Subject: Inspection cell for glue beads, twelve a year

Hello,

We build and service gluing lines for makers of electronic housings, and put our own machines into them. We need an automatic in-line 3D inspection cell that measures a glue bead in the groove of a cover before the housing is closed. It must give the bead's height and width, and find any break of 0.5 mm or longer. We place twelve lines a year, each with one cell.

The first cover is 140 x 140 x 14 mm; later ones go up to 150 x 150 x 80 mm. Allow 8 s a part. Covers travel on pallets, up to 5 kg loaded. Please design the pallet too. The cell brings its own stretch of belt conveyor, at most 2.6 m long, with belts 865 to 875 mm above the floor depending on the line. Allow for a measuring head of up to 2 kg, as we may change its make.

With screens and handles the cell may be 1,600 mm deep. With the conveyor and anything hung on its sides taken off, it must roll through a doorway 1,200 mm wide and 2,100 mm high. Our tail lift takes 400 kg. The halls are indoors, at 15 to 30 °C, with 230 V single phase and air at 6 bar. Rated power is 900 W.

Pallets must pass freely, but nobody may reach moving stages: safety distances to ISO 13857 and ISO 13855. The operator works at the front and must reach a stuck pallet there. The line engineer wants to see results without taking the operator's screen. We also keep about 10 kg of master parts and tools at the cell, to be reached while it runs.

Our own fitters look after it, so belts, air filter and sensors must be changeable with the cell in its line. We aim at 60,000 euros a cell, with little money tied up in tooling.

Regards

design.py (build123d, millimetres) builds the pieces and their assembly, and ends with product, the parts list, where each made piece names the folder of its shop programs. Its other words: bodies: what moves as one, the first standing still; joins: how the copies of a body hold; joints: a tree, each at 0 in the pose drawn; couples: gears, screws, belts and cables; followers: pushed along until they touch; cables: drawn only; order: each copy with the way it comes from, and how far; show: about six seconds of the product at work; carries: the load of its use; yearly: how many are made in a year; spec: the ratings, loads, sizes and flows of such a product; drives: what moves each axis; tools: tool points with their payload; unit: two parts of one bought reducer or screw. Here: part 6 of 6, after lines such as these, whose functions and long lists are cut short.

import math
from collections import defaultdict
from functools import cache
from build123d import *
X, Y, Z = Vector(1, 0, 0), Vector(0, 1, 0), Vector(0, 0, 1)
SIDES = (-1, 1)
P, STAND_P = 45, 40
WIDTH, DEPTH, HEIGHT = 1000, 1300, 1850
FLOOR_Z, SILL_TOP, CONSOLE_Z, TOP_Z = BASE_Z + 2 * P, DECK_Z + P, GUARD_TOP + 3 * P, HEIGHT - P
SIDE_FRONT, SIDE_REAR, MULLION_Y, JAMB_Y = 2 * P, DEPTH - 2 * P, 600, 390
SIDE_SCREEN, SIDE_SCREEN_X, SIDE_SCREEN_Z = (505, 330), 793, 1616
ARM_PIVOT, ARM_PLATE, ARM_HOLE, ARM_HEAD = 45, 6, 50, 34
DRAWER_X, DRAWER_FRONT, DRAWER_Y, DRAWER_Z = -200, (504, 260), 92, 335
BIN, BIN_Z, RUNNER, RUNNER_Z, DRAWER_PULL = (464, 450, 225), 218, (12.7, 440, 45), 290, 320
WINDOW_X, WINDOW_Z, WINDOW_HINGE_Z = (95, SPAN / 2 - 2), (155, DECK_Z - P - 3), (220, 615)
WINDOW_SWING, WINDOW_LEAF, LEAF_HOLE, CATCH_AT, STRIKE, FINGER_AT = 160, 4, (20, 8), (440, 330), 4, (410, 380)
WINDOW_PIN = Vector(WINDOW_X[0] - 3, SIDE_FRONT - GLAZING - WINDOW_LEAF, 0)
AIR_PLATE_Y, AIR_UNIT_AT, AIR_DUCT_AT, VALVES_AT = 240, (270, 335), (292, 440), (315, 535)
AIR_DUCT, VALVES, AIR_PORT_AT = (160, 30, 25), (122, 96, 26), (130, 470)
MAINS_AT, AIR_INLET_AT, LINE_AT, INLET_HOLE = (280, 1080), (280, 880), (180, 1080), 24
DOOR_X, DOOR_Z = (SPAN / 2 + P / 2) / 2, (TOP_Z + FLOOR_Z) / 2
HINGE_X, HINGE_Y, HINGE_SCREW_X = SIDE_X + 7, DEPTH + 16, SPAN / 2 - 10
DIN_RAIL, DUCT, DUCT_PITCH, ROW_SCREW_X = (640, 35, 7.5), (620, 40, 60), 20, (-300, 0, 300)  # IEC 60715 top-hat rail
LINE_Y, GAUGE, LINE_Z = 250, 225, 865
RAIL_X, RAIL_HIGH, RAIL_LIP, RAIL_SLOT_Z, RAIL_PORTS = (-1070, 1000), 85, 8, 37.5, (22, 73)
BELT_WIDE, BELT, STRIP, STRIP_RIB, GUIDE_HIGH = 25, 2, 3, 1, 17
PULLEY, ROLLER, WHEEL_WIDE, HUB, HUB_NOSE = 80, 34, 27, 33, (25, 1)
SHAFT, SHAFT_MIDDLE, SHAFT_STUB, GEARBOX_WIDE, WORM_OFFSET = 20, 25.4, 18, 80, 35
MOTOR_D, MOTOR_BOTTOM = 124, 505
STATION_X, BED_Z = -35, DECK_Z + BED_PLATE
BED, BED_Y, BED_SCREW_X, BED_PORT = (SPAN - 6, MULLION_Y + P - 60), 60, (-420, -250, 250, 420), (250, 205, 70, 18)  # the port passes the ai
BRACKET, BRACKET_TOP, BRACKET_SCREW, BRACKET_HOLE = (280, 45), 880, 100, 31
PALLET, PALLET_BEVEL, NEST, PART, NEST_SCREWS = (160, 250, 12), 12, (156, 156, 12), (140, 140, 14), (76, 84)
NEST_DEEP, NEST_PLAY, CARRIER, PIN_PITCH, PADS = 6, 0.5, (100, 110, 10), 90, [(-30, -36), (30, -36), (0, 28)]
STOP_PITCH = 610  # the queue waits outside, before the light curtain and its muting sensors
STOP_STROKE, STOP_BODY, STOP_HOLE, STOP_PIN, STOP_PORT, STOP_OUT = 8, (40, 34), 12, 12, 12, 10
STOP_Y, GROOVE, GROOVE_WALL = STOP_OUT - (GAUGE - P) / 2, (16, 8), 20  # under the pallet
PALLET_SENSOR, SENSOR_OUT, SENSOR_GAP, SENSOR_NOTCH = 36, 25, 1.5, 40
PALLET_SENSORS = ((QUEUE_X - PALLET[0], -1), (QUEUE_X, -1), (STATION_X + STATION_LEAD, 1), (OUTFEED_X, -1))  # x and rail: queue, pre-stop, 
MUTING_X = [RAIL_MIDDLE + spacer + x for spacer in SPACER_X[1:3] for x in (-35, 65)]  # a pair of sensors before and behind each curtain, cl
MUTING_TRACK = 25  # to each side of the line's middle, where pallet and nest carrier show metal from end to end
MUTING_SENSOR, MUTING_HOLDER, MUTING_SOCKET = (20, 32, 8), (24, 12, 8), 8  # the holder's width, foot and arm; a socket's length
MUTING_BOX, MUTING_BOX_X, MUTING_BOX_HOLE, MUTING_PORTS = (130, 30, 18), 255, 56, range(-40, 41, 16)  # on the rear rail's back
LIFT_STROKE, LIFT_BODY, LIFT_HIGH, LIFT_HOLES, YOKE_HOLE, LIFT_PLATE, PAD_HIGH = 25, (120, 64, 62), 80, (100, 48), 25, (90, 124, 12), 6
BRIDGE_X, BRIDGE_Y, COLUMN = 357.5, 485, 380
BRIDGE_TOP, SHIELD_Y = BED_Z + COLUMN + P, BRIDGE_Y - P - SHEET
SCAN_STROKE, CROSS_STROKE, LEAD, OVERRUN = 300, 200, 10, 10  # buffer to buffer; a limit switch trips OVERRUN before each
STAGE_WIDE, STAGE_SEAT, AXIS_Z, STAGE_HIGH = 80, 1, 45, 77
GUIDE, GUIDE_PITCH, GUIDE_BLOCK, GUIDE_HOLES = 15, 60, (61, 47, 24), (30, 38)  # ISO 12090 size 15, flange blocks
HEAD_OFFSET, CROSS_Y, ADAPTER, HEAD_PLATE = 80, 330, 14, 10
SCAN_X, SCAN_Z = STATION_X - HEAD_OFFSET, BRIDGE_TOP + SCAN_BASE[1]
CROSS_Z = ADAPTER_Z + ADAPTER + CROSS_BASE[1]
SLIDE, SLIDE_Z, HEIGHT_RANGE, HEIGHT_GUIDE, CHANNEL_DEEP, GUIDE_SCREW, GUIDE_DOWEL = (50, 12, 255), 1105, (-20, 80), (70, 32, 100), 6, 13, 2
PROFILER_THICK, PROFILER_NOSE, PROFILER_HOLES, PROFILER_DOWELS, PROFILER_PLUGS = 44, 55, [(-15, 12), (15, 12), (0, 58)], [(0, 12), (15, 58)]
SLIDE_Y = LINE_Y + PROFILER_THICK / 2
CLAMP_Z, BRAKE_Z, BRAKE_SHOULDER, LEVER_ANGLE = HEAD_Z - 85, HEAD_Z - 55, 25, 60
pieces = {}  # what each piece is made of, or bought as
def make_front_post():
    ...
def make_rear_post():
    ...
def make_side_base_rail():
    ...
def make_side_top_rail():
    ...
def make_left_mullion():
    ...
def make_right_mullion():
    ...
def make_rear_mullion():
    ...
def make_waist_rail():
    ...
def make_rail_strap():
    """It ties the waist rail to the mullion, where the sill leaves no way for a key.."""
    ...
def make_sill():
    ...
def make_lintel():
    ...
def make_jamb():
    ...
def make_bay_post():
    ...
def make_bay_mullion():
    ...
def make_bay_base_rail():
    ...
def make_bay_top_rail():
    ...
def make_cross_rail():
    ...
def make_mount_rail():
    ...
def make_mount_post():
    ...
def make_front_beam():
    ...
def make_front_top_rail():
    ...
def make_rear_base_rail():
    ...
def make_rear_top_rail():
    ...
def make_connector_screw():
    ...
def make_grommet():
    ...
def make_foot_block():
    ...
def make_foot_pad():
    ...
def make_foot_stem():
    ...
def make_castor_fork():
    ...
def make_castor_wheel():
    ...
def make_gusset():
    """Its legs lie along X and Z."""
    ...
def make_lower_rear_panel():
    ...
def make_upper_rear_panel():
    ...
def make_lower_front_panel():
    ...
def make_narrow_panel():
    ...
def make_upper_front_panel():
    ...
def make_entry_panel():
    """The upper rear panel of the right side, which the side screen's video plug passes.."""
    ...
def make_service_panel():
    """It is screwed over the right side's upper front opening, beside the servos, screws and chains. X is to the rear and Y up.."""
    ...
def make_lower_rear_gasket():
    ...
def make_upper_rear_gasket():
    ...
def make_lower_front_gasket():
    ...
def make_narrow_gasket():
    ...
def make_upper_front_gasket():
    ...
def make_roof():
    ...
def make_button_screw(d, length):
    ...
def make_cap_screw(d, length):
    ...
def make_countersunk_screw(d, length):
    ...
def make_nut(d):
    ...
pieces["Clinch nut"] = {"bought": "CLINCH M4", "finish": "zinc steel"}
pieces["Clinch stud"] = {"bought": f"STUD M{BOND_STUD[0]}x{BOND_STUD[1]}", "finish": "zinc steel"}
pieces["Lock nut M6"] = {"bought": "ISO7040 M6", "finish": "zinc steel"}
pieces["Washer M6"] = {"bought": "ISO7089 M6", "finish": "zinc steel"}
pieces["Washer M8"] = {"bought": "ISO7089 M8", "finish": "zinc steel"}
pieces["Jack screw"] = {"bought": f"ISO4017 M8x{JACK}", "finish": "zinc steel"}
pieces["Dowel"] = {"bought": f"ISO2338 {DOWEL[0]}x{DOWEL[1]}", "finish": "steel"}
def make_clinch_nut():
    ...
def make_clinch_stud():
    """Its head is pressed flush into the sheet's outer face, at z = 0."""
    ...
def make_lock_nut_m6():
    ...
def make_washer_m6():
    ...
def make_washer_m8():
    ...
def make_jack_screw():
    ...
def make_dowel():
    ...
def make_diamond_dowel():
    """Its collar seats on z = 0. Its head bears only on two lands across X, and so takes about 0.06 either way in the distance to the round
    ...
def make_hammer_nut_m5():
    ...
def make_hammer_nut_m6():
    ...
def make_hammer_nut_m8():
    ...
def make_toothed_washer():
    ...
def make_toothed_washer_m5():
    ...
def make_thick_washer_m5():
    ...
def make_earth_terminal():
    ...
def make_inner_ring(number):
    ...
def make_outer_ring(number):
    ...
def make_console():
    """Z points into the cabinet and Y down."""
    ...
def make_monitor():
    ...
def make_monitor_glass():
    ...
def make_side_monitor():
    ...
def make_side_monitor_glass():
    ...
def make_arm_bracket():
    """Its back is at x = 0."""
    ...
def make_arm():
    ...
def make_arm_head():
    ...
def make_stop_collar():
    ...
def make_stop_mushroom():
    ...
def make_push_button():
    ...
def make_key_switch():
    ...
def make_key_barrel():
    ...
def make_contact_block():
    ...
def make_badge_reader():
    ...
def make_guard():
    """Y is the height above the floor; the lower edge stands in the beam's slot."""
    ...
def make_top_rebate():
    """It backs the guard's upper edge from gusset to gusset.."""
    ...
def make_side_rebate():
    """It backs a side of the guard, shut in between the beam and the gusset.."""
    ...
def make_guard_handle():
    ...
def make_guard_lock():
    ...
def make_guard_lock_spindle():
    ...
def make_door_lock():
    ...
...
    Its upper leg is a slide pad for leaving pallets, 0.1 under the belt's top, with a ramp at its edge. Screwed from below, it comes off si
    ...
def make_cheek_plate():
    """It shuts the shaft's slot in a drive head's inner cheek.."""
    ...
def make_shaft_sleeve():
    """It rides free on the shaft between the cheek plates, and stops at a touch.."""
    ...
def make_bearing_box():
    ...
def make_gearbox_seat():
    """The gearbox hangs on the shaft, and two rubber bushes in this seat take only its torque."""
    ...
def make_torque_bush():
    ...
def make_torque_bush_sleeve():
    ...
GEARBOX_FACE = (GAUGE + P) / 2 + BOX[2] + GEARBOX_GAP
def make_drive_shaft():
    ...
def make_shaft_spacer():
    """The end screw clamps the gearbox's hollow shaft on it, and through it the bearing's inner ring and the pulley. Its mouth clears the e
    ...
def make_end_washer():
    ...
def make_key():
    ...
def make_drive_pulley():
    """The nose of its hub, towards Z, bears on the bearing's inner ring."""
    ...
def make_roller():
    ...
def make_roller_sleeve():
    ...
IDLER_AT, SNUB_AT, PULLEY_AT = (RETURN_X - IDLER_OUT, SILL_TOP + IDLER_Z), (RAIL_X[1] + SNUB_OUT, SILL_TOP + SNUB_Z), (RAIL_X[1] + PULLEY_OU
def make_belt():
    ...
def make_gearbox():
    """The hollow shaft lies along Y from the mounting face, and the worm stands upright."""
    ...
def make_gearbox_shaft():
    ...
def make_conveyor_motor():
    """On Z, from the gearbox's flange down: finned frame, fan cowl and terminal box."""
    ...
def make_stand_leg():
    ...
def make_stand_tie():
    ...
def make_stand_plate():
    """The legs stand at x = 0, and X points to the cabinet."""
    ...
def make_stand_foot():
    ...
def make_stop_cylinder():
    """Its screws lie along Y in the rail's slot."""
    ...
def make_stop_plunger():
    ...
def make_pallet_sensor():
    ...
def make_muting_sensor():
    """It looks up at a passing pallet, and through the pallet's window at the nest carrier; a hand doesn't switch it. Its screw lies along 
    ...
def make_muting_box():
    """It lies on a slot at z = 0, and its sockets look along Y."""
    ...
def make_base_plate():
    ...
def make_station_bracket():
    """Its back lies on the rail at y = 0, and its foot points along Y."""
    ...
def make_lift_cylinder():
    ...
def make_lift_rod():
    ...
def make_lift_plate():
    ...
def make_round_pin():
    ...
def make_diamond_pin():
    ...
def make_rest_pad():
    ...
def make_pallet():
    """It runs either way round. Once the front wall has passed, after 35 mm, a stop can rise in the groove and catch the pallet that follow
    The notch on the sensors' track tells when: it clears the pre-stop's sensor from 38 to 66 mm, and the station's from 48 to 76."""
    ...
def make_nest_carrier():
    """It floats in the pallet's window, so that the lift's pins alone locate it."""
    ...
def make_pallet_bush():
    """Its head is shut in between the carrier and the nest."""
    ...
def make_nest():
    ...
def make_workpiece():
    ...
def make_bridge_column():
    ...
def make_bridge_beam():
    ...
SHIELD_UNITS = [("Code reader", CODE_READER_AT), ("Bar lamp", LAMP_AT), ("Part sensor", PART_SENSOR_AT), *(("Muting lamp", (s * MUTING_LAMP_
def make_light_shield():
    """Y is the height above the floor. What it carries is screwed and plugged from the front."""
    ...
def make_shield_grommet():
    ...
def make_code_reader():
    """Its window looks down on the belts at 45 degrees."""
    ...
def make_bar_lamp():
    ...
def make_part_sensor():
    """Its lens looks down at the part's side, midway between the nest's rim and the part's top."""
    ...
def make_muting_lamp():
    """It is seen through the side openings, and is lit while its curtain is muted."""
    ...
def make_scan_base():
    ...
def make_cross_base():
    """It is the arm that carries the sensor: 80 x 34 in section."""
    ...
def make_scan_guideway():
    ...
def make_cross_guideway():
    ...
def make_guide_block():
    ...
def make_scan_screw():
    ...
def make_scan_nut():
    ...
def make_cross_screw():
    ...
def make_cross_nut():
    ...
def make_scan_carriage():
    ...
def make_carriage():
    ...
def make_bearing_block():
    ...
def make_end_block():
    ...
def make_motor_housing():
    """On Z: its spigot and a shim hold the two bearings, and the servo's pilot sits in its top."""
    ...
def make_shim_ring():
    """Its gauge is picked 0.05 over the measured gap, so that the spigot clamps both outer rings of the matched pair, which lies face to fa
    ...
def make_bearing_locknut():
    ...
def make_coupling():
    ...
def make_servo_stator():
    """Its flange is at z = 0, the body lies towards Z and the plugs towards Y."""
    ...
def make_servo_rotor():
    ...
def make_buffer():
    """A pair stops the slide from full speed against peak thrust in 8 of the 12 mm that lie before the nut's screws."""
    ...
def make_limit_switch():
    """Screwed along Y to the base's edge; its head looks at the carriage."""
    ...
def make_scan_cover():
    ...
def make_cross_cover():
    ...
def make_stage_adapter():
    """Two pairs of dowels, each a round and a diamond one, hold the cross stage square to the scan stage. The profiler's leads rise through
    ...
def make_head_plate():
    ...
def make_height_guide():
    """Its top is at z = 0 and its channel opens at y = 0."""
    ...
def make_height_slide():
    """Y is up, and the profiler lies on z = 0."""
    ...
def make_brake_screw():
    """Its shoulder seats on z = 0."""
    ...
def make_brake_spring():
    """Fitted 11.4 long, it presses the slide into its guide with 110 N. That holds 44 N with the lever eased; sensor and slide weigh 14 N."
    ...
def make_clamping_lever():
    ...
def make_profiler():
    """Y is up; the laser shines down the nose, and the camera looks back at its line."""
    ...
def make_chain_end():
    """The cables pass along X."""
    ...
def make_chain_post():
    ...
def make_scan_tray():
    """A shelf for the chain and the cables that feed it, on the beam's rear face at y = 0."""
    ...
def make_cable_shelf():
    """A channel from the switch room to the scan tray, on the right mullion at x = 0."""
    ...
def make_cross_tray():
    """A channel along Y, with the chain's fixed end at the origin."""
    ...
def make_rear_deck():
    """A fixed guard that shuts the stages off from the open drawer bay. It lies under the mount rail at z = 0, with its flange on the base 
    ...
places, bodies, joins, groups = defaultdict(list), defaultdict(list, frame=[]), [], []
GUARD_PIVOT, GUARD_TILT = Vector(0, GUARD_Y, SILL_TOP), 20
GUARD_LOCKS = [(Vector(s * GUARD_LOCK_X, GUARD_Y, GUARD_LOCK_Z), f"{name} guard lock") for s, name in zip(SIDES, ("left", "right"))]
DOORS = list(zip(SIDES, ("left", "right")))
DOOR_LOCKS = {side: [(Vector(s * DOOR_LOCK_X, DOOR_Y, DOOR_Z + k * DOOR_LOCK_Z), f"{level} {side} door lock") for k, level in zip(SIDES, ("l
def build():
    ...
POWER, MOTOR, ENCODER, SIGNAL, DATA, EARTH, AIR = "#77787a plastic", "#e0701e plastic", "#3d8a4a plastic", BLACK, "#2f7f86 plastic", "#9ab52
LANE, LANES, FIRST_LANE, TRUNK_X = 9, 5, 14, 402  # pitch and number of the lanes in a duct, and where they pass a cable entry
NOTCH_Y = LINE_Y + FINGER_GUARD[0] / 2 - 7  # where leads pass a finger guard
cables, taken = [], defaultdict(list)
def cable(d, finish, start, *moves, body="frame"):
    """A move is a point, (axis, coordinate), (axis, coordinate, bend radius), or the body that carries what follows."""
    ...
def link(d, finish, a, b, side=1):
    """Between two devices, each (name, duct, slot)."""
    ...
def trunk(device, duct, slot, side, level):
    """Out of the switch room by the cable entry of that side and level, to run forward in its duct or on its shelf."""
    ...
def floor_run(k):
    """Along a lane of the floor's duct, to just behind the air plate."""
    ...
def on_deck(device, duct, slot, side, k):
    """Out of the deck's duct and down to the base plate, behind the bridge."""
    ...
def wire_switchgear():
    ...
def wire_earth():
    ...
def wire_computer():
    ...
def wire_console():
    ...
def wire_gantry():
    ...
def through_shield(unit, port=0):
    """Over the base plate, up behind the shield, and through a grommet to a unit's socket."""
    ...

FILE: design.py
def wire_station():
    slot_z, sill = SILL_TOP + RAIL_SLOT_Z, SILL_TOP + 2.5
    bracket = STATION_X - BRACKET[0] / 2 - 15, STATION_X + BRACKET[0] / 2 + 15
    for k, (x, rail) in enumerate(PALLET_SENSORS):
        side, y, sensor_y = 1 if x > 0 else -1, NOTCH_Y - 5 - 6 * (k % 2), LINE_Y + rail * ((GAUGE - P) / 2 - SENSOR_OUT)
        outside = (X, side * (BRIDGE_X - 45 - 8 * (k % 2))), (Y, y), Vector(side * (BRIDGE_X + 20), y, sill), (X, x), (Y, sensor_y)
        inside = (X, bracket[1]), (Y, sensor_y), (X, x)  # clear of the station's bracket
        cable(4, SIGNAL, *on_deck("Signal terminals", 3, k - 5 if x < 0 else k + 3, side, k % 2), *(outside if abs(x) > WIDTH / 2 else inside), (Z, slot_z - 22))
    cable(4, SIGNAL, *on_deck("Signal terminals", 3, 0, -1, 2), (X, bracket[0]), (Y, LINE_Y), (Z, BED_Z + 44), (X, STATION_X - LIFT_BODY[0] / 2))
    leads = ((6, DATA, ("Network switch", 1, 0), "Code reader", 0), (5, SIGNAL, ("Signal terminals", 3, -3), "Code reader", 1), (4, SIGNAL, ("Signal terminals", 3, 1), "Bar lamp", 0), (4, SIGNAL, ("Signal terminals", 3, 2), "Part sensor", 0))
    for k, (d, finish, source, name, port) in enumerate(leads):
        cable(d, finish, *on_deck(*source, -1, 3 + k), *through_shield((name, dict(SHIELD_UNITS)[name]), port))
    gland = Vector(PULLEY_AT[0] - WORM_OFFSET - MOTOR_D / 2 - 28, LINE_Y + GEARBOX_FACE + GEARBOX_WIDE / 2, MOTOR_BOTTOM + 186)
    ramp = Vector(BRIDGE_X + 20, NOTCH_Y, SILL_TOP + 8)
    cable(7, MOTOR, *on_deck("Inverter", 2, -1, 1, 4), (X, BRIDGE_X - 42), (Y, NOTCH_Y), ramp, (X, gland.X), (Z, gland.Z + 44), (Y, gland.Y), (Z, gland.Z))
    for k, (x, out, z) in enumerate(((AIR_DUCT_AT[0] + DUCT_PITCH, 10, VALVES_AT[1] - 48), (AIR_DUCT_AT[0] + 2 * DUCT_PITCH, 15, AIR_UNIT_AT[1] + 62))):
        y, level = AIR_PLATE_Y - out, AIR_DUCT_AT[1] + 3 - 6 * k
        end = (Vector(x, y, z),) if z > level else ((Z, level - 22), Vector(x, y - 10, z))
        cable(5, SIGNAL, *trunk("Signal terminals", 3, 3 + k, 1, FLOOR), *floor_run(3 + k), (Z, 300 + LANE * k), (X, AIR_PORT_AT[0] + 6), (Z, level), (Y, y), (X, x), *end)


def wire_muting():
    """Each opening has a box, into which its lamp and its four sensors are plugged. The outer sensors' leads pass the finger guard's notch, over the others."""
    socket, low, high = LINE_Z - SENSOR_GAP - MUTING_SENSOR[2] - MUTING_HOLDER[2] - MUTING_SOCKET, BED_Z + 10, SILL_TOP + 10
    link(7, SIGNAL, ("Safety relay", 1, -2), ("Signal terminals", 2, -4), -1)
    for side, unit in zip(SIDES, SHIELD_UNITS[-2:]):
        box = Vector(side * MUTING_BOX_X, LINE_Y + (GAUGE + P + MUTING_BOX[2]) / 2, SILL_TOP + RAIL_SLOT_Z - MUTING_BOX[1] / 2 - MUTING_SOCKET)
        lamp, main, *ports = (box + X * side * x for x in MUTING_PORTS)
        cable(6, SIGNAL, *on_deck("Signal terminals", 3, 4 * side, side, 7), (X, main.X), (Y, main.Y), (Z, main.Z))
        cable(4, SIGNAL, lamp, (Z, low), (Y, SHIELD_Y + 12), *through_shield(unit))
        inner, outer = sorted((x for x in MUTING_X if x * side > 0), key=abs)
        for k, rail in enumerate(SIDES):
            y, notch = LINE_Y + rail * MUTING_TRACK, NOTCH_Y - 13 + 6 * k
            cable(4, SIGNAL, ports[k], (Z, low), (Y, y), (X, inner), (Z, socket))
            cable(4, SIGNAL, ports[2 + k], (Z, low), (Y, notch), Vector(side * (BRIDGE_X + 20), notch, high), (X, outer - side * 8 * (1 - k)), Vector(outer, y, high), (Z, socket))


def pipe_air():
    unit_y, unit_half, valve_y = AIR_PLATE_Y - AIR_AXIS, 1.5 * AIR_MODULE + 9, AIR_PLATE_Y - 14
    cable(8, AIR, (*AIR_INLET_AT, FLOOR_TOP + 27), (Z, 270), (Y, 320), (X, AIR_PORT_AT[0] - LANE), (Z, AIR_PORT_AT[1] + 15), (Y, unit_y), (Z, AIR_UNIT_AT[1]), (X, AIR_UNIT_AT[0] - unit_half))
    cable(8, AIR, (AIR_UNIT_AT[0] + unit_half, unit_y, AIR_UNIT_AT[1]), (X, 430), Vector(430, valve_y, VALVES_AT[1] - 41), (X, VALVES_AT[0] + VALVES[0] / 2))
    stop_x, stop_y, stop_z = STATION_X + (PALLET[0] + STOP_PIN) / 2, LINE_Y - (GAUGE - P) / 2 + STOP_BODY[1] + 6, SILL_TOP + RAIL_SLOT_Z - STOP_PORT
    lift = [((Z, BED_Z + z), (Y, LINE_Y), (X, STATION_X + LIFT_BODY[0] / 2 + 14)) for z in (12, 24)]
    outside = (Z, SILL_TOP + 8), (Y, NOTCH_Y), (X, stop_x - STOP_PITCH), Vector(stop_x - STOP_PITCH, LINE_Y, stop_z), (Y, stop_y)
    stops = [((Z, stop_z), (Y, LINE_Y - 5), (X, stop_x), (Y, stop_y)), outside]
    for k, way in enumerate(lift + stops):
        z = VALVES_AT[1] + 90 + LANE * k
        cable(6, AIR, (VALVES_AT[0] - 10 + 20 * k, valve_y, VALVES_AT[1] + 56), (Z, z), Vector(BED_PORT[0] - 21 + 14 * k, BED_PORT[1], z), *way)


def wiring():
    for stage in (wire_switchgear, wire_gantry, wire_station, wire_computer, wire_console, wire_earth, wire_muting, pipe_air):
        stage()
    return cables


order = build()

if __name__ == "__main__":
    assembly = Compound(children=[
        *[place * make_side_base_rail() for place in places["Side base rail"]],  # Side base rail
        *[place * make_connector_screw() for place in places["Connector screw"]],  # Connector screw
        *[place * make_cross_rail() for place in places["Cross rail"]],  # Cross rail
        *[place * make_left_mullion() for place in places["Left mullion"]],  # Left mullion
        *[place * make_right_mullion() for place in places["Right mullion"]],  # Right mullion
        *[place * make_sill() for place in places["Sill"]],  # Sill
        *[place * make_narrow_panel() for place in places["Narrow panel"]],  # Narrow panel
        *[place * make_narrow_gasket() for place in places["Narrow gasket"]],  # Narrow gasket
        *[place * make_lintel() for place in places["Lintel"]],  # Lintel
        *[place * make_jamb() for place in places["Jamb"]],  # Jamb
        *[place * make_lower_front_panel() for place in places["Lower front panel"]],  # Lower front panel
        *[place * make_lower_front_gasket() for place in places["Lower front gasket"]],  # Lower front gasket
        *[place * make_upper_front_panel() for place in places["Upper front panel"]],  # Upper front panel
        *[place * make_upper_front_gasket() for place in places["Upper front gasket"]],  # Upper front gasket
        *[place * make_lower_rear_panel() for place in places["Lower rear panel"]],  # Lower rear panel
        *[place * make_lower_rear_gasket() for place in places["Lower rear gasket"]],  # Lower rear gasket
        *[place * make_waist_rail() for place in places["Waist rail"]],  # Waist rail
        *[place * make_upper_rear_panel() for place in places["Upper rear panel"]],  # Upper rear panel
        *[place * make_upper_rear_gasket() for place in places["Upper rear gasket"]],  # Upper rear gasket
        *[place * make_side_top_rail() for place in places["Side top rail"]],  # Side top rail
        *[place * make_entry_panel() for place in places["Entry panel"]],  # Entry panel
        *[place * make_clinch_nut() for place in places["Clinch nut"]],  # Clinch nut
        *[place * make_bay_base_rail() for place in places["Bay base rail"]],  # Bay base rail
        *[place * make_bay_mullion() for place in places["Bay mullion"]],  # Bay mullion
        *[place * make_bay_top_rail() for place in places["Bay top rail"]],  # Bay top rail
        *[place * make_bay_post() for place in places["Bay post"]],  # Bay post
        *[place * make_mount_rail() for place in places["Mount rail"]],  # Mount rail
        *[place * make_mount_post() for place in places["Mount post"]],  # Mount post
        *[place * make_front_post() for place in places["Front post"]],  # Front post
        *[place * make_foot_block() for place in places["Foot block"]],  # Foot block
        *[place * make_foot_pad() for place in places["Foot pad"]],  # Foot pad
        *[place * make_foot_stem() for place in places["Foot stem"]],  # Foot stem
        *[place * make_rear_post() for place in places["Rear post"]],  # Rear post
        *[place * make_hammer_nut_m8() for place in places["Hammer nut M8"]],  # Hammer nut M8
        *[place * make_castor_fork() for place in places["Castor fork"]],  # Castor fork
        *[place * make_castor_wheel() for place in places["Castor wheel"]],  # Castor wheel
        *[place * make_floor() for place in places["Floor"]],  # Floor
        *[place * make_partition() for place in places["Partition"]],  # Partition
        *[place * make_runner_wall() for place in places["Runner wall"]],  # Runner wall
        *[place * make_bin() for place in places["Bin"]],  # Bin
        *[place * make_drawer_front() for place in places["Drawer front"]],  # Drawer front
        *[place * make_drawer_grip() for place in places["Drawer grip"]],  # Drawer grip
        *[place * make_bin_corner() for place in places["Bin corner"]],  # Bin corner
        *[place * make_outer_runner() for place in places["Outer runner"]],  # Outer runner
        *[place * make_inner_runner() for place in places["Inner runner"]],  # Inner runner
        *[place * make_air_plate() for place in places["Air plate"]],  # Air plate
        *[place * make_tube_grommet() for place in places["Tube grommet"]],  # Tube grommet
        *[place * make_mains_grommet() for place in places["Mains grommet"]],  # Mains grommet
        *[place * make_air_unit() for place in places["Air unit"]],  # Air unit
        *[place * make_air_valve_knob() for place in places["Air valve knob"]],  # Air valve knob
        *[place * make_air_silencer() for place in places["Air silencer"]],  # Air silencer
        *[place * make_air_gauge() for place in places["Air gauge"]],  # Air gauge
        *[place * make_valve_manifold() for place in places["Valve manifold"]],  # Valve manifold
        *[place * make_toothed_washer() for place in places["Toothed washer"]],  # Toothed washer
        *[place * make_toothed_washer_m5() for place in places["Toothed washer M5"]],  # Toothed washer M5
        *[place * make_short_duct() for place in places["Short duct"]],  # Short duct
        *[place * make_long_duct() for place in places["Long duct"]],  # Long duct
        *[place * make_hammer_nut_m5() for place in places["Hammer nut M5"]],  # Hammer nut M5
        *[place * make_air_inlet() for place in places["Air inlet"]],  # Air inlet
        *[place * make_switch_plate() for place in places["Switch plate"]],  # Switch plate
        *[place * make_switch_escutcheon() for place in places["Switch escutcheon"]],  # Switch escutcheon
        *[place * make_switch_knob() for place in places["Switch knob"]],  # Switch knob
        *[place * make_main_switch() for place in places["Main switch"]],  # Main switch
        *[place * make_window_catch() for place in places["Window catch"]],  # Window catch
        *[place * make_window() for place in places["Window"]],  # Window
        *[place * make_mullion_leaf() for place in places["Mullion leaf"]],  # Mullion leaf
        *[place * make_pane_leaf() for place in places["Pane leaf"]],  # Pane leaf
        *[place * make_catch_plate() for place in places["Catch plate"]],  # Catch plate

        *[place * make_base_plate() for place in places["Base plate"]],  # Base plate
        *[place * make_bridge_column() for place in places["Bridge column"]],  # Bridge column
        *[place * make_bridge_beam() for place in places["Bridge beam"]],  # Bridge beam
        *[place * make_gusset() for place in places["Gusset"]],  # Gusset
        *[place * make_rail_strap() for place in places["Rail strap"]],  # Rail strap
        *[place * make_deck_duct() for place in places["Deck duct"]],  # Deck duct
        *[place * make_curtain_emitter() for place in places["Curtain emitter"]],  # Curtain emitter
        *[place * make_curtain_receiver() for place in places["Curtain receiver"]],  # Curtain receiver
        *[place * make_cable_ring() for place in places["Cable ring"]],  # Cable ring
        *[place * make_front_beam() for place in places["Front beam"]],  # Front beam
        *[place * make_front_top_rail() for place in places["Front top rail"]],  # Front top rail
        *[place * make_conveyor_rail() for place in places["Conveyor rail"]],  # Conveyor rail
        *[place * make_wear_strip() for place in places["Wear strip"]],  # Wear strip
        *[place * make_rail_spacer() for place in places["Rail spacer"]],  # Rail spacer
        *[place * make_hammer_nut_m6() for place in places["Hammer nut M6"]],  # Hammer nut M6
        *[place * make_stop_cylinder() for place in places["Stop cylinder"]],  # Stop cylinder
        *[place * make_stop_plunger() for place in places["Stop plunger"]],  # Stop plunger
        *[place * make_pallet_sensor() for place in places["Pallet sensor"]],  # Pallet sensor
        *[place * make_finger_guard() for place in places["Finger guard"]],  # Finger guard
        *[place * make_muting_sensor() for place in places["Muting sensor"]],  # Muting sensor
        *[place * make_muting_box() for place in places["Muting box"]],  # Muting box
        *[place * make_end_tie() for place in places["End tie"]],  # End tie
        *[place * make_return_head() for place in places["Return head"]],  # Return head
        *[place * make_tension_plate() for place in places["Tension plate"]],  # Tension plate
        *[place * make_roller() for place in places["Roller"]],  # Roller
        *[place * make_roller_sleeve() for place in places["Roller sleeve"]],  # Roller sleeve
        *[place * make_washer_m6() for place in places["Washer M6"]],  # Washer M6
        *[place * make_lock_nut_m6() for place in places["Lock nut M6"]],  # Lock nut M6
        *[place * make_jack_screw() for place in places["Jack screw"]],  # Jack screw
        *[place * make_drive_head() for place in places["Drive head"]],  # Drive head
        *[place * make_drive_shaft() for place in places["Drive shaft"]],  # Drive shaft
        *[place * make_shaft_sleeve() for place in places["Shaft sleeve"]],  # Shaft sleeve
        *[place * make_cheek_plate() for place in places["Cheek plate"]],  # Cheek plate
        *[place * make_key() for place in places["Key"]],  # Key
        *[place * make_drive_pulley() for place in places["Drive pulley"]],  # Drive pulley
        *[place * make_bearing_box() for place in places["Bearing box"]],  # Bearing box
        *[place * make_gearbox_seat() for place in places["Gearbox seat"]],  # Gearbox seat
        *[place * make_torque_bush() for place in places["Torque bush"]],  # Torque bush
        *[place * make_torque_bush_sleeve() for place in places["Torque bush sleeve"]],  # Torque bush sleeve
        *[place * make_gearbox() for place in places["Gearbox"]],  # Gearbox
        *[place * make_gearbox_shaft() for place in places["Gearbox shaft"]],  # Gearbox shaft
        *[place * make_conveyor_motor() for place in places["Conveyor motor"]],  # Conveyor motor
        *[place * make_belt() for place in places["Belt"]],  # Belt
        *[place * make_nip_guard() for place in places["Nip guard"]],  # Nip guard
        *[place * make_station_bracket() for place in places["Station bracket"]],  # Station bracket
        *[place * make_earth_terminal() for place in places["Earth terminal"]],  # Earth terminal
        *[place * make_stand_leg() for place in places["Stand leg"]],  # Stand leg
        *[place * make_stand_tie() for place in places["Stand tie"]],  # Stand tie
        *[place * make_stand_plate() for place in places["Stand plate"]],  # Stand plate
        *[place * make_stand_foot() for place in places["Stand foot"]],  # Stand foot
        *[place * make_lift_cylinder() for place in places["Lift cylinder"]],  # Lift cylinder
        *[place * make_lift_rod() for place in places["Lift rod"]],  # Lift rod
        *[place * make_lift_plate() for place in places["Lift plate"]],  # Lift plate
        *[place * make_round_pin() for place in places["Round pin"]],  # Round pin
        *[place * make_diamond_pin() for place in places["Diamond pin"]],  # Diamond pin
        *[place * make_rest_pad() for place in places["Rest pad"]],  # Rest pad
        *[place * make_thick_washer_m5() for place in places["Thick washer M5"]],  # Thick washer M5
        *[place * make_light_shield() for place in places["Light shield"]],  # Light shield
        *[place * make_code_reader() for place in places["Code reader"]],  # Code reader
        *[place * make_bar_lamp() for place in places["Bar lamp"]],  # Bar lamp
        *[place * make_part_sensor() for place in places["Part sensor"]],  # Part sensor
        *[place * make_muting_lamp() for place in places["Muting lamp"]],  # Muting lamp
        *[place * make_pallet() for place in places["Pallet"]],  # Pallet
        *[place * make_nest_carrier() for place in places["Nest carrier"]],  # Nest carrier
        *[place * make_pallet_bush() for place in places["Pallet bush"]],  # Pallet bush
        *[place * make_nest() for place in places["Nest"]],  # Nest
        *[place * make_workpiece() for place in places["Workpiece"]],  # Workpiece
        *[place * make_scan_base() for place in places["Scan base"]],  # Scan base
        *[place * make_scan_guideway() for place in places["Scan guideway"]],  # Scan guideway
        *[place * make_guide_block() for place in places["Guide block"]],  # Guide block
        *[place * make_dowel() for place in places["Dowel"]],  # Dowel
        *[place * make_diamond_dowel() for place in places["Diamond dowel"]],  # Diamond dowel
        *[place * make_scan_screw() for place in places["Scan screw"]],  # Scan screw
        *[place * make_scan_nut() for place in places["Scan nut"]],  # Scan nut
        *[place * make_scan_carriage() for place in places["Scan carriage"]],  # Scan carriage
        *[place * make_bearing_block() for place in places["Bearing block"]],  # Bearing block
        *[place * make_shim_ring() for place in places["Shim ring"]],  # Shim ring
        *[place * make_bearing_locknut() for place in places["Bearing locknut"]],  # Bearing locknut
        *[place * make_motor_housing() for place in places["Motor housing"]],  # Motor housing
        *[place * make_coupling() for place in places["Coupling"]],  # Coupling
        *[place * make_servo_stator() for place in places["Servo stator"]],  # Servo stator
        *[place * make_servo_rotor() for place in places["Servo rotor"]],  # Servo rotor
        *[place * make_end_block() for place in places["End block"]],  # End block
        *[place * make_buffer() for place in places["Buffer"]],  # Buffer
        *[place * make_scan_cover() for place in places["Scan cover"]],  # Scan cover
        *[place * make_limit_switch() for place in places["Limit switch"]],  # Limit switch
        *[place * make_cable_shelf() for place in places["Cable shelf"]],  # Cable shelf
        *[place * make_scan_tray() for place in places["Scan tray"]],  # Scan tray
        *[place * make_chain_end() for place in places["Chain end"]],  # Chain end
        *[place * make_stage_adapter() for place in places["Stage adapter"]],  # Stage adapter
        *[place * make_cross_tray() for place in places["Cross tray"]],  # Cross tray
        *[place * make_rear_deck() for place in places["Rear deck"]],  # Rear deck
        *[place * make_cross_base() for place in places["Cross base"]],  # Cross base
        *[place * make_cross_guideway() for place in places["Cross guideway"]],  # Cross guideway
        *[place * make_cross_screw() for place in places["Cross screw"]],  # Cross screw
        *[place * make_cross_nut() for place in places["Cross nut"]],  # Cross nut
        *[place * make_carriage() for place in places["Carriage"]],  # Carriage
        *[place * make_cross_cover() for place in places["Cross cover"]],  # Cross cover
        *[place * make_height_guide() for place in places["Height guide"]],  # Height guide
        *[place * make_head_plate() for place in places["Head plate"]],  # Head plate
        *[place * make_chain_post() for place in places["Chain post"]],  # Chain post
        *[place * make_height_slide() for place in places["Height slide"]],  # Height slide
        *[place * make_profiler() for place in places["Profiler"]],  # Profiler
        *[place * make_brake_screw() for place in places["Brake screw"]],  # Brake screw
        *[place * make_brake_spring() for place in places["Brake spring"]],  # Brake spring
        *[place * make_washer_m8() for place in places["Washer M8"]],  # Washer M8
        *[place * make_clamping_lever() for place in places["Clamping lever"]],  # Clamping lever
        *[place * make_mounting_plate() for place in places["Mounting plate"]],  # Mounting plate
        *[place * make_cable_entry() for place in places["Cable entry"]],  # Cable entry
        *[place * make_top_hat_rail() for place in places["Top-hat rail"]],  # Top-hat rail
        *[place * make_network_switch() for place in places["Network switch"]],  # Network switch
        *[place * make_signal_terminals() for place in places["Signal terminals"]],  # Signal terminals
        *[place * make_controller() for place in places["Controller"]],  # Controller
        *[place * make_safety_relay() for place in places["Safety relay"]],  # Safety relay
        *[place * make_contactor() for place in places["Contactor"]],  # Contactor
        *[place * make_power_supply() for place in places["Power supply"]],  # Power supply
        *[place * make_power_terminals() for place in places["Power terminals"]],  # Power terminals
        *[place * make_breakers() for place in places["Breakers"]],  # Breakers
        *[place * make_riser_duct() for place in places["Riser duct"]],  # Riser duct
        *[place * make_servo_drive() for place in places["Servo drive"]],  # Servo drive
        *[place * make_inverter() for place in places["Inverter"]],  # Inverter
        *[place * make_computer() for place in places["Computer"]],  # Computer
        *[place * make_earth_bar() for place in places["Earth bar"]],  # Earth bar
        *[place * make_lower_foam() for place in places["Lower foam"]],  # Lower foam
        *[place * make_upper_foam() for place in places["Upper foam"]],  # Upper foam
        *[place * make_mains_inlet() for place in places["Mains inlet"]],  # Mains inlet
        *[place * make_line_socket() for place in places["Line socket"]],  # Line socket
        *[place * make_top_duct() for place in places["Top duct"]],  # Top duct
        *[place * make_console() for place in places["Console"]],  # Console
        *[place * make_monitor() for place in places["Monitor"]],  # Monitor
        *[place * make_monitor_glass() for place in places["Monitor glass"]],  # Monitor glass
        *[place * make_stop_collar() for place in places["Stop collar"]],  # Stop collar
        *[place * make_stop_mushroom() for place in places["Stop mushroom"]],  # Stop mushroom
        *[place * make_contact_block() for place in places["Contact block"]],  # Contact block
        *[place * make_push_button() for place in places["Push button"]],  # Push button
        *[place * make_key_switch() for place in places["Key switch"]],  # Key switch
        *[place * make_key_barrel() for place in places["Key barrel"]],  # Key barrel
        *[place * make_grommet() for place in places["Grommet"]],  # Grommet
        *[place * make_badge_reader() for place in places["Badge reader"]],  # Badge reader
        *[place * make_service_panel() for place in places["Service panel"]],  # Service panel
        *[place * make_arm_bracket() for place in places["Arm bracket"]],  # Arm bracket
        *[place * make_arm() for place in places["Arm"]],  # Arm
        *[place * make_arm_head() for place in places["Arm head"]],  # Arm head
        *[place * make_side_monitor() for place in places["Side monitor"]],  # Side monitor
        *[place * make_side_monitor_glass() for place in places["Side monitor glass"]],  # Side monitor glass
        *[place * make_guard_switch() for place in places["Guard switch"]],  # Guard switch
        *[place * make_guard() for place in places["Guard"]],  # Guard
        *[place * make_guard_handle() for place in places["Guard handle"]],  # Guard handle
        *[place * make_switch_tag() for place in places["Switch tag"]],  # Switch tag
        *[place * make_guard_lock() for place in places["Guard lock"]],  # Guard lock
        *[place * make_guard_lock_spindle() for place in places["Guard lock spindle"]],  # Guard lock spindle
        *[place * make_lock_nut() for place in places["Lock nut"]],  # Lock nut
        *[place * make_lock_cam() for place in places["Lock cam"]],  # Lock cam
        *[place * make_rear_base_rail() for place in places["Rear base rail"]],  # Rear base rail
        *[place * make_rear_mullion() for place in places["Rear mullion"]],  # Rear mullion
        *[place * make_rear_top_rail() for place in places["Rear top rail"]],  # Rear top rail
        *[place * make_door_switch() for place in places["Door switch"]],  # Door switch
        *[place * make_door() for place in places["Door"]],  # Door
        *[place * make_door_seal() for place in places["Door seal"]],  # Door seal
        *[place * make_door_handle() for place in places["Door handle"]],  # Door handle
        *[place * make_filter_fan() for place in places["Filter fan"]],  # Filter fan
        *[place * make_door_lock() for place in places["Door lock"]],  # Door lock
        *[place * make_door_lock_spindle() for place in places["Door lock spindle"]],  # Door lock spindle
        *[place * make_frame_leaf() for place in places["Frame leaf"]],  # Frame leaf
        *[place * make_door_leaf() for place in places["Door leaf"]],  # Door leaf
        *[place * make_outlet_filter() for place in places["Outlet filter"]],  # Outlet filter
        *[place * make_roof() for place in places["Roof"]],  # Roof
        *[place * make_clinch_stud() for place in places["Clinch stud"]],  # Clinch stud
        *[place * make_filler_plate() for place in places["Filler plate"]],  # Filler plate
        *[place * make_side_rebate() for place in places["Side rebate"]],  # Side rebate
        *[place * make_top_rebate() for place in places["Top rebate"]],  # Top rebate
        *[place * make_shaft_spacer() for place in places["Shaft spacer"]],  # Shaft spacer
        *[place * make_end_washer() for place in places["End washer"]],  # End washer
        *[place * make_shield_grommet() for place in places["Shield grommet"]],  # Shield grommet
        *[place * make_one_way_screw_m4x8() for place in places["One-way screw M4x8"]],  # One-way screw M4x8
        *[place * make_one_way_screw_m4x12() for place in places["One-way screw M4x12"]],  # One-way screw M4x12
        *[place * make_inner_ring("2204") for place in places["Inner ring 2204"]],  # Inner ring 2204
        *[place * make_outer_ring("2204") for place in places["Outer ring 2204"]],  # Outer ring 2204
        *[place * make_inner_ring("6000") for place in places["Inner ring 6000"]],  # Inner ring 6000
        *[place * make_outer_ring("6000") for place in places["Outer ring 6000"]],  # Outer ring 6000
        *[place * make_inner_ring("6001") for place in places["Inner ring 6001"]],  # Inner ring 6001
        *[place * make_outer_ring("6001") for place in places["Outer ring 6001"]],  # Outer ring 6001
        *[place * make_inner_ring("7001") for place in places["Inner ring 7001"]],  # Inner ring 7001
        *[place * make_outer_ring("7001") for place in places["Outer ring 7001"]],  # Outer ring 7001
        *[place * make_button_screw(3, 6) for place in places["Button screw M3x6"]],  # Button screw M3x6
        *[place * make_button_screw(4, 6) for place in places["Button screw M4x6"]],  # Button screw M4x6
        *[place * make_button_screw(4, 8) for place in places["Button screw M4x8"]],  # Button screw M4x8
        *[place * make_button_screw(4, 10) for place in places["Button screw M4x10"]],  # Button screw M4x10
        *[place * make_button_screw(4, 12) for place in places["Button screw M4x12"]],  # Button screw M4x12
        *[place * make_button_screw(4, 20) for place in places["Button screw M4x20"]],  # Button screw M4x20
        *[place * make_button_screw(4, 25) for place in places["Button screw M4x25"]],  # Button screw M4x25
        *[place * make_button_screw(5, 8) for place in places["Button screw M5x8"]],  # Button screw M5x8
        *[place * make_button_screw(5, 10) for place in places["Button screw M5x10"]],  # Button screw M5x10
        *[place * make_button_screw(5, 12) for place in places["Button screw M5x12"]],  # Button screw M5x12
        *[place * make_button_screw(5, 16) for place in places["Button screw M5x16"]],  # Button screw M5x16
        *[place * make_button_screw(5, 20) for place in places["Button screw M5x20"]],  # Button screw M5x20
        *[place * make_button_screw(5, 25) for place in places["Button screw M5x25"]],  # Button screw M5x25
        *[place * make_button_screw(6, 8) for place in places["Button screw M6x8"]],  # Button screw M6x8
        *[place * make_button_screw(6, 16) for place in places["Button screw M6x16"]],  # Button screw M6x16
        *[place * make_button_screw(6, 20) for place in places["Button screw M6x20"]],  # Button screw M6x20
        *[place * make_button_screw(6, 60) for place in places["Button screw M6x60"]],  # Button screw M6x60
        *[place * make_button_screw(8, 16) for place in places["Button screw M8x16"]],  # Button screw M8x16
        *[place * make_button_screw(8, 20) for place in places["Button screw M8x20"]],  # Button screw M8x20
        *[place * make_button_screw(8, 25) for place in places["Button screw M8x25"]],  # Button screw M8x25
        *[place * make_button_screw(8, 30) for place in places["Button screw M8x30"]],  # Button screw M8x30
        *[place * make_button_screw(8, 70) for place in places["Button screw M8x70"]],  # Button screw M8x70
        *[place * make_cap_screw(3, 12) for place in places["Cap screw M3x12"]],  # Cap screw M3x12
        *[place * make_cap_screw(4, 20) for place in places["Cap screw M4x20"]],  # Cap screw M4x20
        *[place * make_cap_screw(5, 16) for place in places["Cap screw M5x16"]],  # Cap screw M5x16
        *[place * make_cap_screw(5, 20) for place in places["Cap screw M5x20"]],  # Cap screw M5x20
        *[place * make_cap_screw(5, 30) for place in places["Cap screw M5x30"]],  # Cap screw M5x30
        *[place * make_cap_screw(5, 45) for place in places["Cap screw M5x45"]],  # Cap screw M5x45
        *[place * make_cap_screw(5, 55) for place in places["Cap screw M5x55"]],  # Cap screw M5x55
        *[place * make_cap_screw(6, 12) for place in places["Cap screw M6x12"]],  # Cap screw M6x12
        *[place * make_cap_screw(6, 25) for place in places["Cap screw M6x25"]],  # Cap screw M6x25
        *[place * make_cap_screw(6, 35) for place in places["Cap screw M6x35"]],  # Cap screw M6x35
        *[place * make_cap_screw(6, 40) for place in places["Cap screw M6x40"]],  # Cap screw M6x40
        *[place * make_cap_screw(6, 45) for place in places["Cap screw M6x45"]],  # Cap screw M6x45
        *[place * make_cap_screw(6, 50) for place in places["Cap screw M6x50"]],  # Cap screw M6x50
        *[place * make_cap_screw(6, 60) for place in places["Cap screw M6x60"]],  # Cap screw M6x60
        *[place * make_cap_screw(6, 80) for place in places["Cap screw M6x80"]],  # Cap screw M6x80
        *[place * make_cap_screw(8, 45) for place in places["Cap screw M8x45"]],  # Cap screw M8x45
        *[place * make_countersunk_screw(4, 12) for place in places["Countersunk screw M4x12"]],  # Countersunk screw M4x12
        *[place * make_countersunk_screw(5, 16) for place in places["Countersunk screw M5x16"]],  # Countersunk screw M5x16
        *[place * make_countersunk_screw(8, 25) for place in places["Countersunk screw M8x25"]],  # Countersunk screw M8x25
        *[place * make_nut(4) for place in places["Nut M4"]],  # Nut M4
        *[place * make_nut(5) for place in places["Nut M5"]],  # Nut M5
        *[place * make_nut(8) for place in places["Nut M8"]],  # Nut M8
        *[place * make_nut(12) for place in places["Nut M12"]],  # Nut M12
    ])


SERVO_THRUST = [round(torque * 2000 * math.pi / LEAD * 0.9) for torque in (0.64, 1.9)]
PALLET_TRAVEL, BELT_FEED = 1000, math.radians(PULLEY / 2 + BELT)  # mm, and mm a degree of the drive shaft
SWEEP, PASS = PART[0] / 2 + 40, PART[1] / 4  # two passes of the 90 mm line overlap by 20 and cover the whole part
PROFILE_PITCH, PROFILE_RATE = 0.1, 2000  # mm from profile to profile, and profiles a second
PASS_TIME = 2 * SWEEP / (PROFILE_PITCH * PROFILE_RATE)
STOP_AT = (STATION_X + (PALLET[0] + STOP_PIN) / 2, LINE_Y + STOP_Y, LINE_Z)
ROLLERS = [(f"{name} {kind}", (x, LINE_Y + side * GAUGE / 2, z), side) for kind, (x, z) in (("idler", IDLER_AT), ("snub", SNUB_AT)) for side, name in zip(SIDES, ("front", "rear"))]


def hinge(name, on, moves, point, axis, **more):
    return {"name": name, "type": "hinge", "on": on, "moves": moves, "at": list(Vector(point)), "axis": list(axis), **more}


def slide(name, on, moves, point, axis, span, **more):
    return {"name": name, "type": "slide", "on": on, "moves": moves, "at": list(Vector(point)), "axis": list(axis), "range": list(span), **more}


product = {
    "name": "In-line 3D inspection cell",
    "yearly": 12,

    "pieces": pieces,
    "bodies": bodies,
    "joins": joins,  # screws on the stages, lift, drive and lock cams also have thread locker
    "joints": [
        hinge("conveyor", "frame", "drive shaft", (PULLEY_AT[0], LINE_Y, PULLEY_AT[1]), Y),
        *(hinge(name, "frame", name, point, Y) for name, point, _ in ROLLERS),
        slide("pallet", "frame", "pallet", (STATION_X, LINE_Y, LINE_Z), X, (-PALLET_TRAVEL, PALLET_TRAVEL), after={"main stop": -STOP_STROKE, "pre-stop": -STOP_STROKE}, lifts_off=True, comes_out=True),
        slide("nest", "pallet", "nest", (STATION_X, LINE_Y, LINE_Z + PALLET[2]), Z, (0, CARRIER[2]), lifts_off=True, comes_out=True),
        slide("pre-stop", "frame", "pre-stop", Vector(STOP_AT) - X * STOP_PITCH, Z, (-STOP_STROKE, 0)),
        slide("main stop", "frame", "main stop", STOP_AT, Z, (-STOP_STROKE, 0)),
        slide("lift", "frame", "lift", (STATION_X, LINE_Y, BED_Z + LIFT_HIGH), Z, (0, LIFT_STROKE)),
        slide("scan", "frame", "scan slide", (SCAN_X, BRIDGE_Y, SCAN_Z + GUIDE), X, (-SCAN_STROKE / 2, SCAN_STROKE / 2)),
        hinge("scan spindle", "frame", "scan spindle", (SCAN_X, BRIDGE_Y, SCAN_Z + AXIS_Z), X),
        slide("cross", "scan slide", "cross slide", (SCAN_X, CROSS_Y, CROSS_Z + GUIDE), Y, (-CROSS_STROKE / 2, CROSS_STROKE / 2)),
        hinge("cross spindle", "scan slide", "cross spindle", (SCAN_X, CROSS_Y, CROSS_Z + AXIS_Z), Y),
        slide("height", "cross slide", "sensor", (STATION_X, SLIDE_Y + SLIDE[1], CLAMP_Z), Z, HEIGHT_RANGE, holds_by=["Clamping lever-1", "Height slide-1"]),
        slide("drawer", "frame", "drawer", (DRAWER_X, BIN_Y + BIN[1] / 2, RUNNER_Z), -Y, (0, DRAWER_PULL)),
        hinge("arm", "frame", "arm", (WIDTH / 2 + ARM_PIVOT, MULLION_Y + P / 2, SIDE_SCREEN_Z), Z, range=[-20, 90], holds_by=["Arm bracket-1", "Arm-1"]),
        hinge("side screen", "arm", "side screen", (SIDE_SCREEN_X, MULLION_Y + P / 2, SIDE_SCREEN_Z), Z, range=[-5, 90], holds_by=["Arm-1", "Arm head-1"]),
        # the guard has no hinge: it tips on its lower edge in the slot, and is lifted out
        hinge("guard", "frame", "guard", GUARD_PIVOT, X, range=[0, GUARD_TILT], after={name: 90 for _, name in GUARD_LOCKS}, lifts_off=True, holds_by="hand"),
        *(hinge(name, "guard", name, face, Y * -s, range=[0, 90], holds_by=[f"Guard lock-{k + 1}", f"Guard lock spindle-{k + 1}"]) for k, (s, (face, name)) in enumerate(zip(SIDES, GUARD_LOCKS))),
        *(hinge(f"{side} door", "frame", f"{side} door", (s * HINGE_X, HINGE_Y, DOOR_Z), Z * -s, range=[0, 180], after={name: 90 for _, name in DOOR_LOCKS[side]}) for s, side in DOORS),
        *(hinge(name, f"{side} door", name, face, Y, range=[0, 90], holds_by=[f"Door lock-{k + 1}", f"Door lock spindle-{k + 1}"]) for k, (side, face, name) in enumerate((side, *lock) for side in DOOR_LOCKS for lock in DOOR_LOCKS[side])),
        hinge("window", "frame", "window", WINDOW_PIN + Z * WINDOW_HINGE_Z[0], -Z, range=[0, WINDOW_SWING]),
    ],
    "couples": [
        # no belt is crossed: the snub rollers run on the belts' backs
        *({"follows": name, "drive": "conveyor", "between": [f"Roller-{k + 1}", f"Drive pulley-{1 + (side > 0)}"], "belt": f"Belt-{1 + (side > 0)}", "crossed": "snub" in name} for k, (name, _, side) in enumerate(ROLLERS)),
        # the pallet only lies on the belts, which slip under it at a stop
        {"follows": "pallet", "drive": "conveyor", "ratio": BELT_FEED, "between": ["Pallet-1", "Drive pulley-1"], "belt": "Belt-1"},
        *({"follows": f"{name.lower()} spindle", "drive": name.lower(), "ratio": -360 / LEAD, "between": [f"{name} screw-1", f"{name} nut-1"], "unit": True} for name in ("Scan", "Cross")),
    ],
    "followers": [{"joint": "nest", "between": ["Nest carrier-1", "Rest pad-1"], "toward": -1}],
    "drives": [
        {"joint": "conveyor", "by": ["Gearbox-1", "Gearbox shaft-1"], "rated": 11, "peak": 20, "speed": 280},
        # air pulls a stop down with 150 N; its spring raises it with 35 N
        {"joint": "main stop", "by": ["Stop cylinder-1", "Stop plunger-1"], "rated": 150, "peak": 150, "speed": 80},
        {"joint": "pre-stop", "by": ["Stop cylinder-2", "Stop plunger-2"], "rated": 150, "peak": 150, "speed": 80},
        {"joint": "lift", "by": ["Lift cylinder-1", "Lift rod-1"], "rated": 750, "peak": 750, "speed": 50},
        {"joint": "scan", "by": ["Servo stator-1", "Servo rotor-1"], "rated": SERVO_THRUST[0], "peak": SERVO_THRUST[1], "speed": 300},
        {"joint": "cross", "by": ["Servo stator-2", "Servo rotor-2"], "rated": SERVO_THRUST[0], "peak": SERVO_THRUST[1], "speed": 200},
    ],
    "tools": [{"on": "Profiler-1", "at": [STATION_X, LINE_Y, SLIDE_Z - PROFILER_NOSE], "payload_kg": 2}],
    # Rails
    #   230 V 10 A    mains inlet, main switch, breakers; 3 x 1.5 mm2.
    #   Earth         inlet to the earth bar; from it to the frame, the floor, both doors and the earth terminals; from these to the switch plate, air plate,
    #                 console, scan tray, base plate and conveyor. The ribs of connector screws and hammer nuts bond all profiles; each motor has its own core.
    #                 The four side walls of the switch room and both lower front panels each have a stud, and a strap of 4 mm2 to a terminal of their own on the frame.
    #                 The roof is bonded to the rear top rail by the toothed washers under two of its screws.
    #   230 V 6 A     breaker C6 to the power supply; 3 x 1.5 mm2.
    #   230 V 10 A    breaker C10, two safety contactors in series, power terminals, to both servo drives and the inverter; 3 x 1.5 mm2.
    #   24 V 10 A     power supply to the fused signal terminals, which feed both monitors, computer, profiler, field and controller, and by it safety relay and switch. Load 9.1 A.
    #   Air, 6 bar    air inlet, service unit with dump valve, manifold; tube 8.
    # Loads and inputs
    #   scan servo, 5.8 A peak       scan drive         orange 4 x 0.75 mm2, and a green encoder cable, over the shelf and the scan tray
    #   cross servo, 5.8 A peak      cross drive        the same two, through the scan chain
    #   conveyor motor, 0.7 A        inverter           orange 4 x 0.75 mm2, between the rails; no motor has a brake
    #   profiler                     network switch; the signal terminals for 24 V, which no trip cuts, so it stays booted and warm; the safety relay for its laser-enable
    #                                input; the scan drive's encoder output, which triggers a profile every 0.1 mm at 200 mm/s. All four pass both chains
    #   limit switches               signal terminals   one cable a stage; the cross stage's through the scan chain
    #   4 pallet sensors, lift reeds signal terminals   over the base plate and under the shield; three sensors lie outside, through the finger guards' notches
    #   code reader                  network switch, and the signal terminals for 24 V and trigger; through the shield, as are bar lamp and part sensor
    #   valves, dump valve           signal terminals   through the air plate, dump valve and lift valve by way of the safety relay; tubes of 6 lead to the lift and the stops
    #   2 stop buttons, 4 switches   safety relay       two channels each; a trip brakes the servos, drops both contactors, the laser and the air, and latches
    #   right button                 safety relay       the only reset of that latch, monitored; it acts only if both contactors' mirror contacts are closed
    #   2 light curtains             safety relay       two channels each. A beam that is broken while its curtain isn't muted trips the relay as a door does, and the servos
    #                                lose their torque within 45 ms. ISO 13855 asks 100 mm, and the slides stay 115 mm away
    #   8 muting sensors             safety relay       an input each, by way of a box at each opening, its eight-core lead, the signal terminals and a lead of twelve cores.
    #                                Each curtain is muted by itself (IEC 62046): from when both sensors before it see a pallet, within 0.2 s of each other and with the
    #                                controller's enable, until the pair behind it is free again, 2 s at most. Another order, or the time-out, trips the relay.
    #                                While a curtain is muted, contactors, belts, stops and air stay on and nothing latches, but the relay holds the servos' torque
    #                                and the laser off, and the lift's valve shut
    #   2 muting lamps               safety relay       its lamp outputs, by way of the same boxes; through the shield
    #   key switch                   safety relay       two channels. If a trip leaves a pallet on muting sensors, the turned key and the held right button run belts and stops
    #                                alone, for up to 5 s. Of the relay's 36 inputs 30 are taken: stop buttons, switches and curtains 16, muting sensors 8, muting enable 1,
    #                                key 2, mirror contacts 2, reset 1. Its 8 safe outputs go to the contactors (2), the servo drives' and the inverter's torque-off (3),
    #                                the laser, the lift's valve and the dump valve
    #   left button (start), reader  controller         in the top duct. It reads the safety relay's state, and can't reset it. It enables muting and opens both stops together,
    #                                only when the stages rest, the lift is down and the outfeed is free: one pallet goes out as the next comes in, and after 3 s both
    #                                curtains guard again
    #   monitors                     computer for video and touch, signal terminals for 24 V; the side screen's two leads run along its arm
    #   filter fan                   signal terminals   with a loop at the left door's hinge
    "cables": wiring(),
    "order": order,
    "show": [
        {"move": {"lift": LIFT_STROKE, "scan": -SWEEP, "cross": -PASS}, "seconds": 0.6},
        {"move": {"scan": SWEEP}, "seconds": PASS_TIME, "steady": True},
        {"move": {"cross": PASS}, "seconds": 0.4},
        {"move": {"scan": -SWEEP}, "seconds": PASS_TIME, "steady": True},
        {"move": {"lift": 0, "scan": 0, "cross": 0, "main stop": -STOP_STROKE, "pre-stop": -STOP_STROKE}, "seconds": 0.6},
        {"move": {"conveyor": 0.62 * PALLET_TRAVEL / BELT_FEED}, "seconds": 3.05, "steady": True},
        {"move": {"main stop": 0, "pre-stop": 0}, "seconds": 0.15},
    ],
    "carries": [{"on": ["Workpiece-1"], "newtons": 50}],
    "spec": {
        "grams": 300000,
        "volts": 230,
        "watts": 900,
    },
}
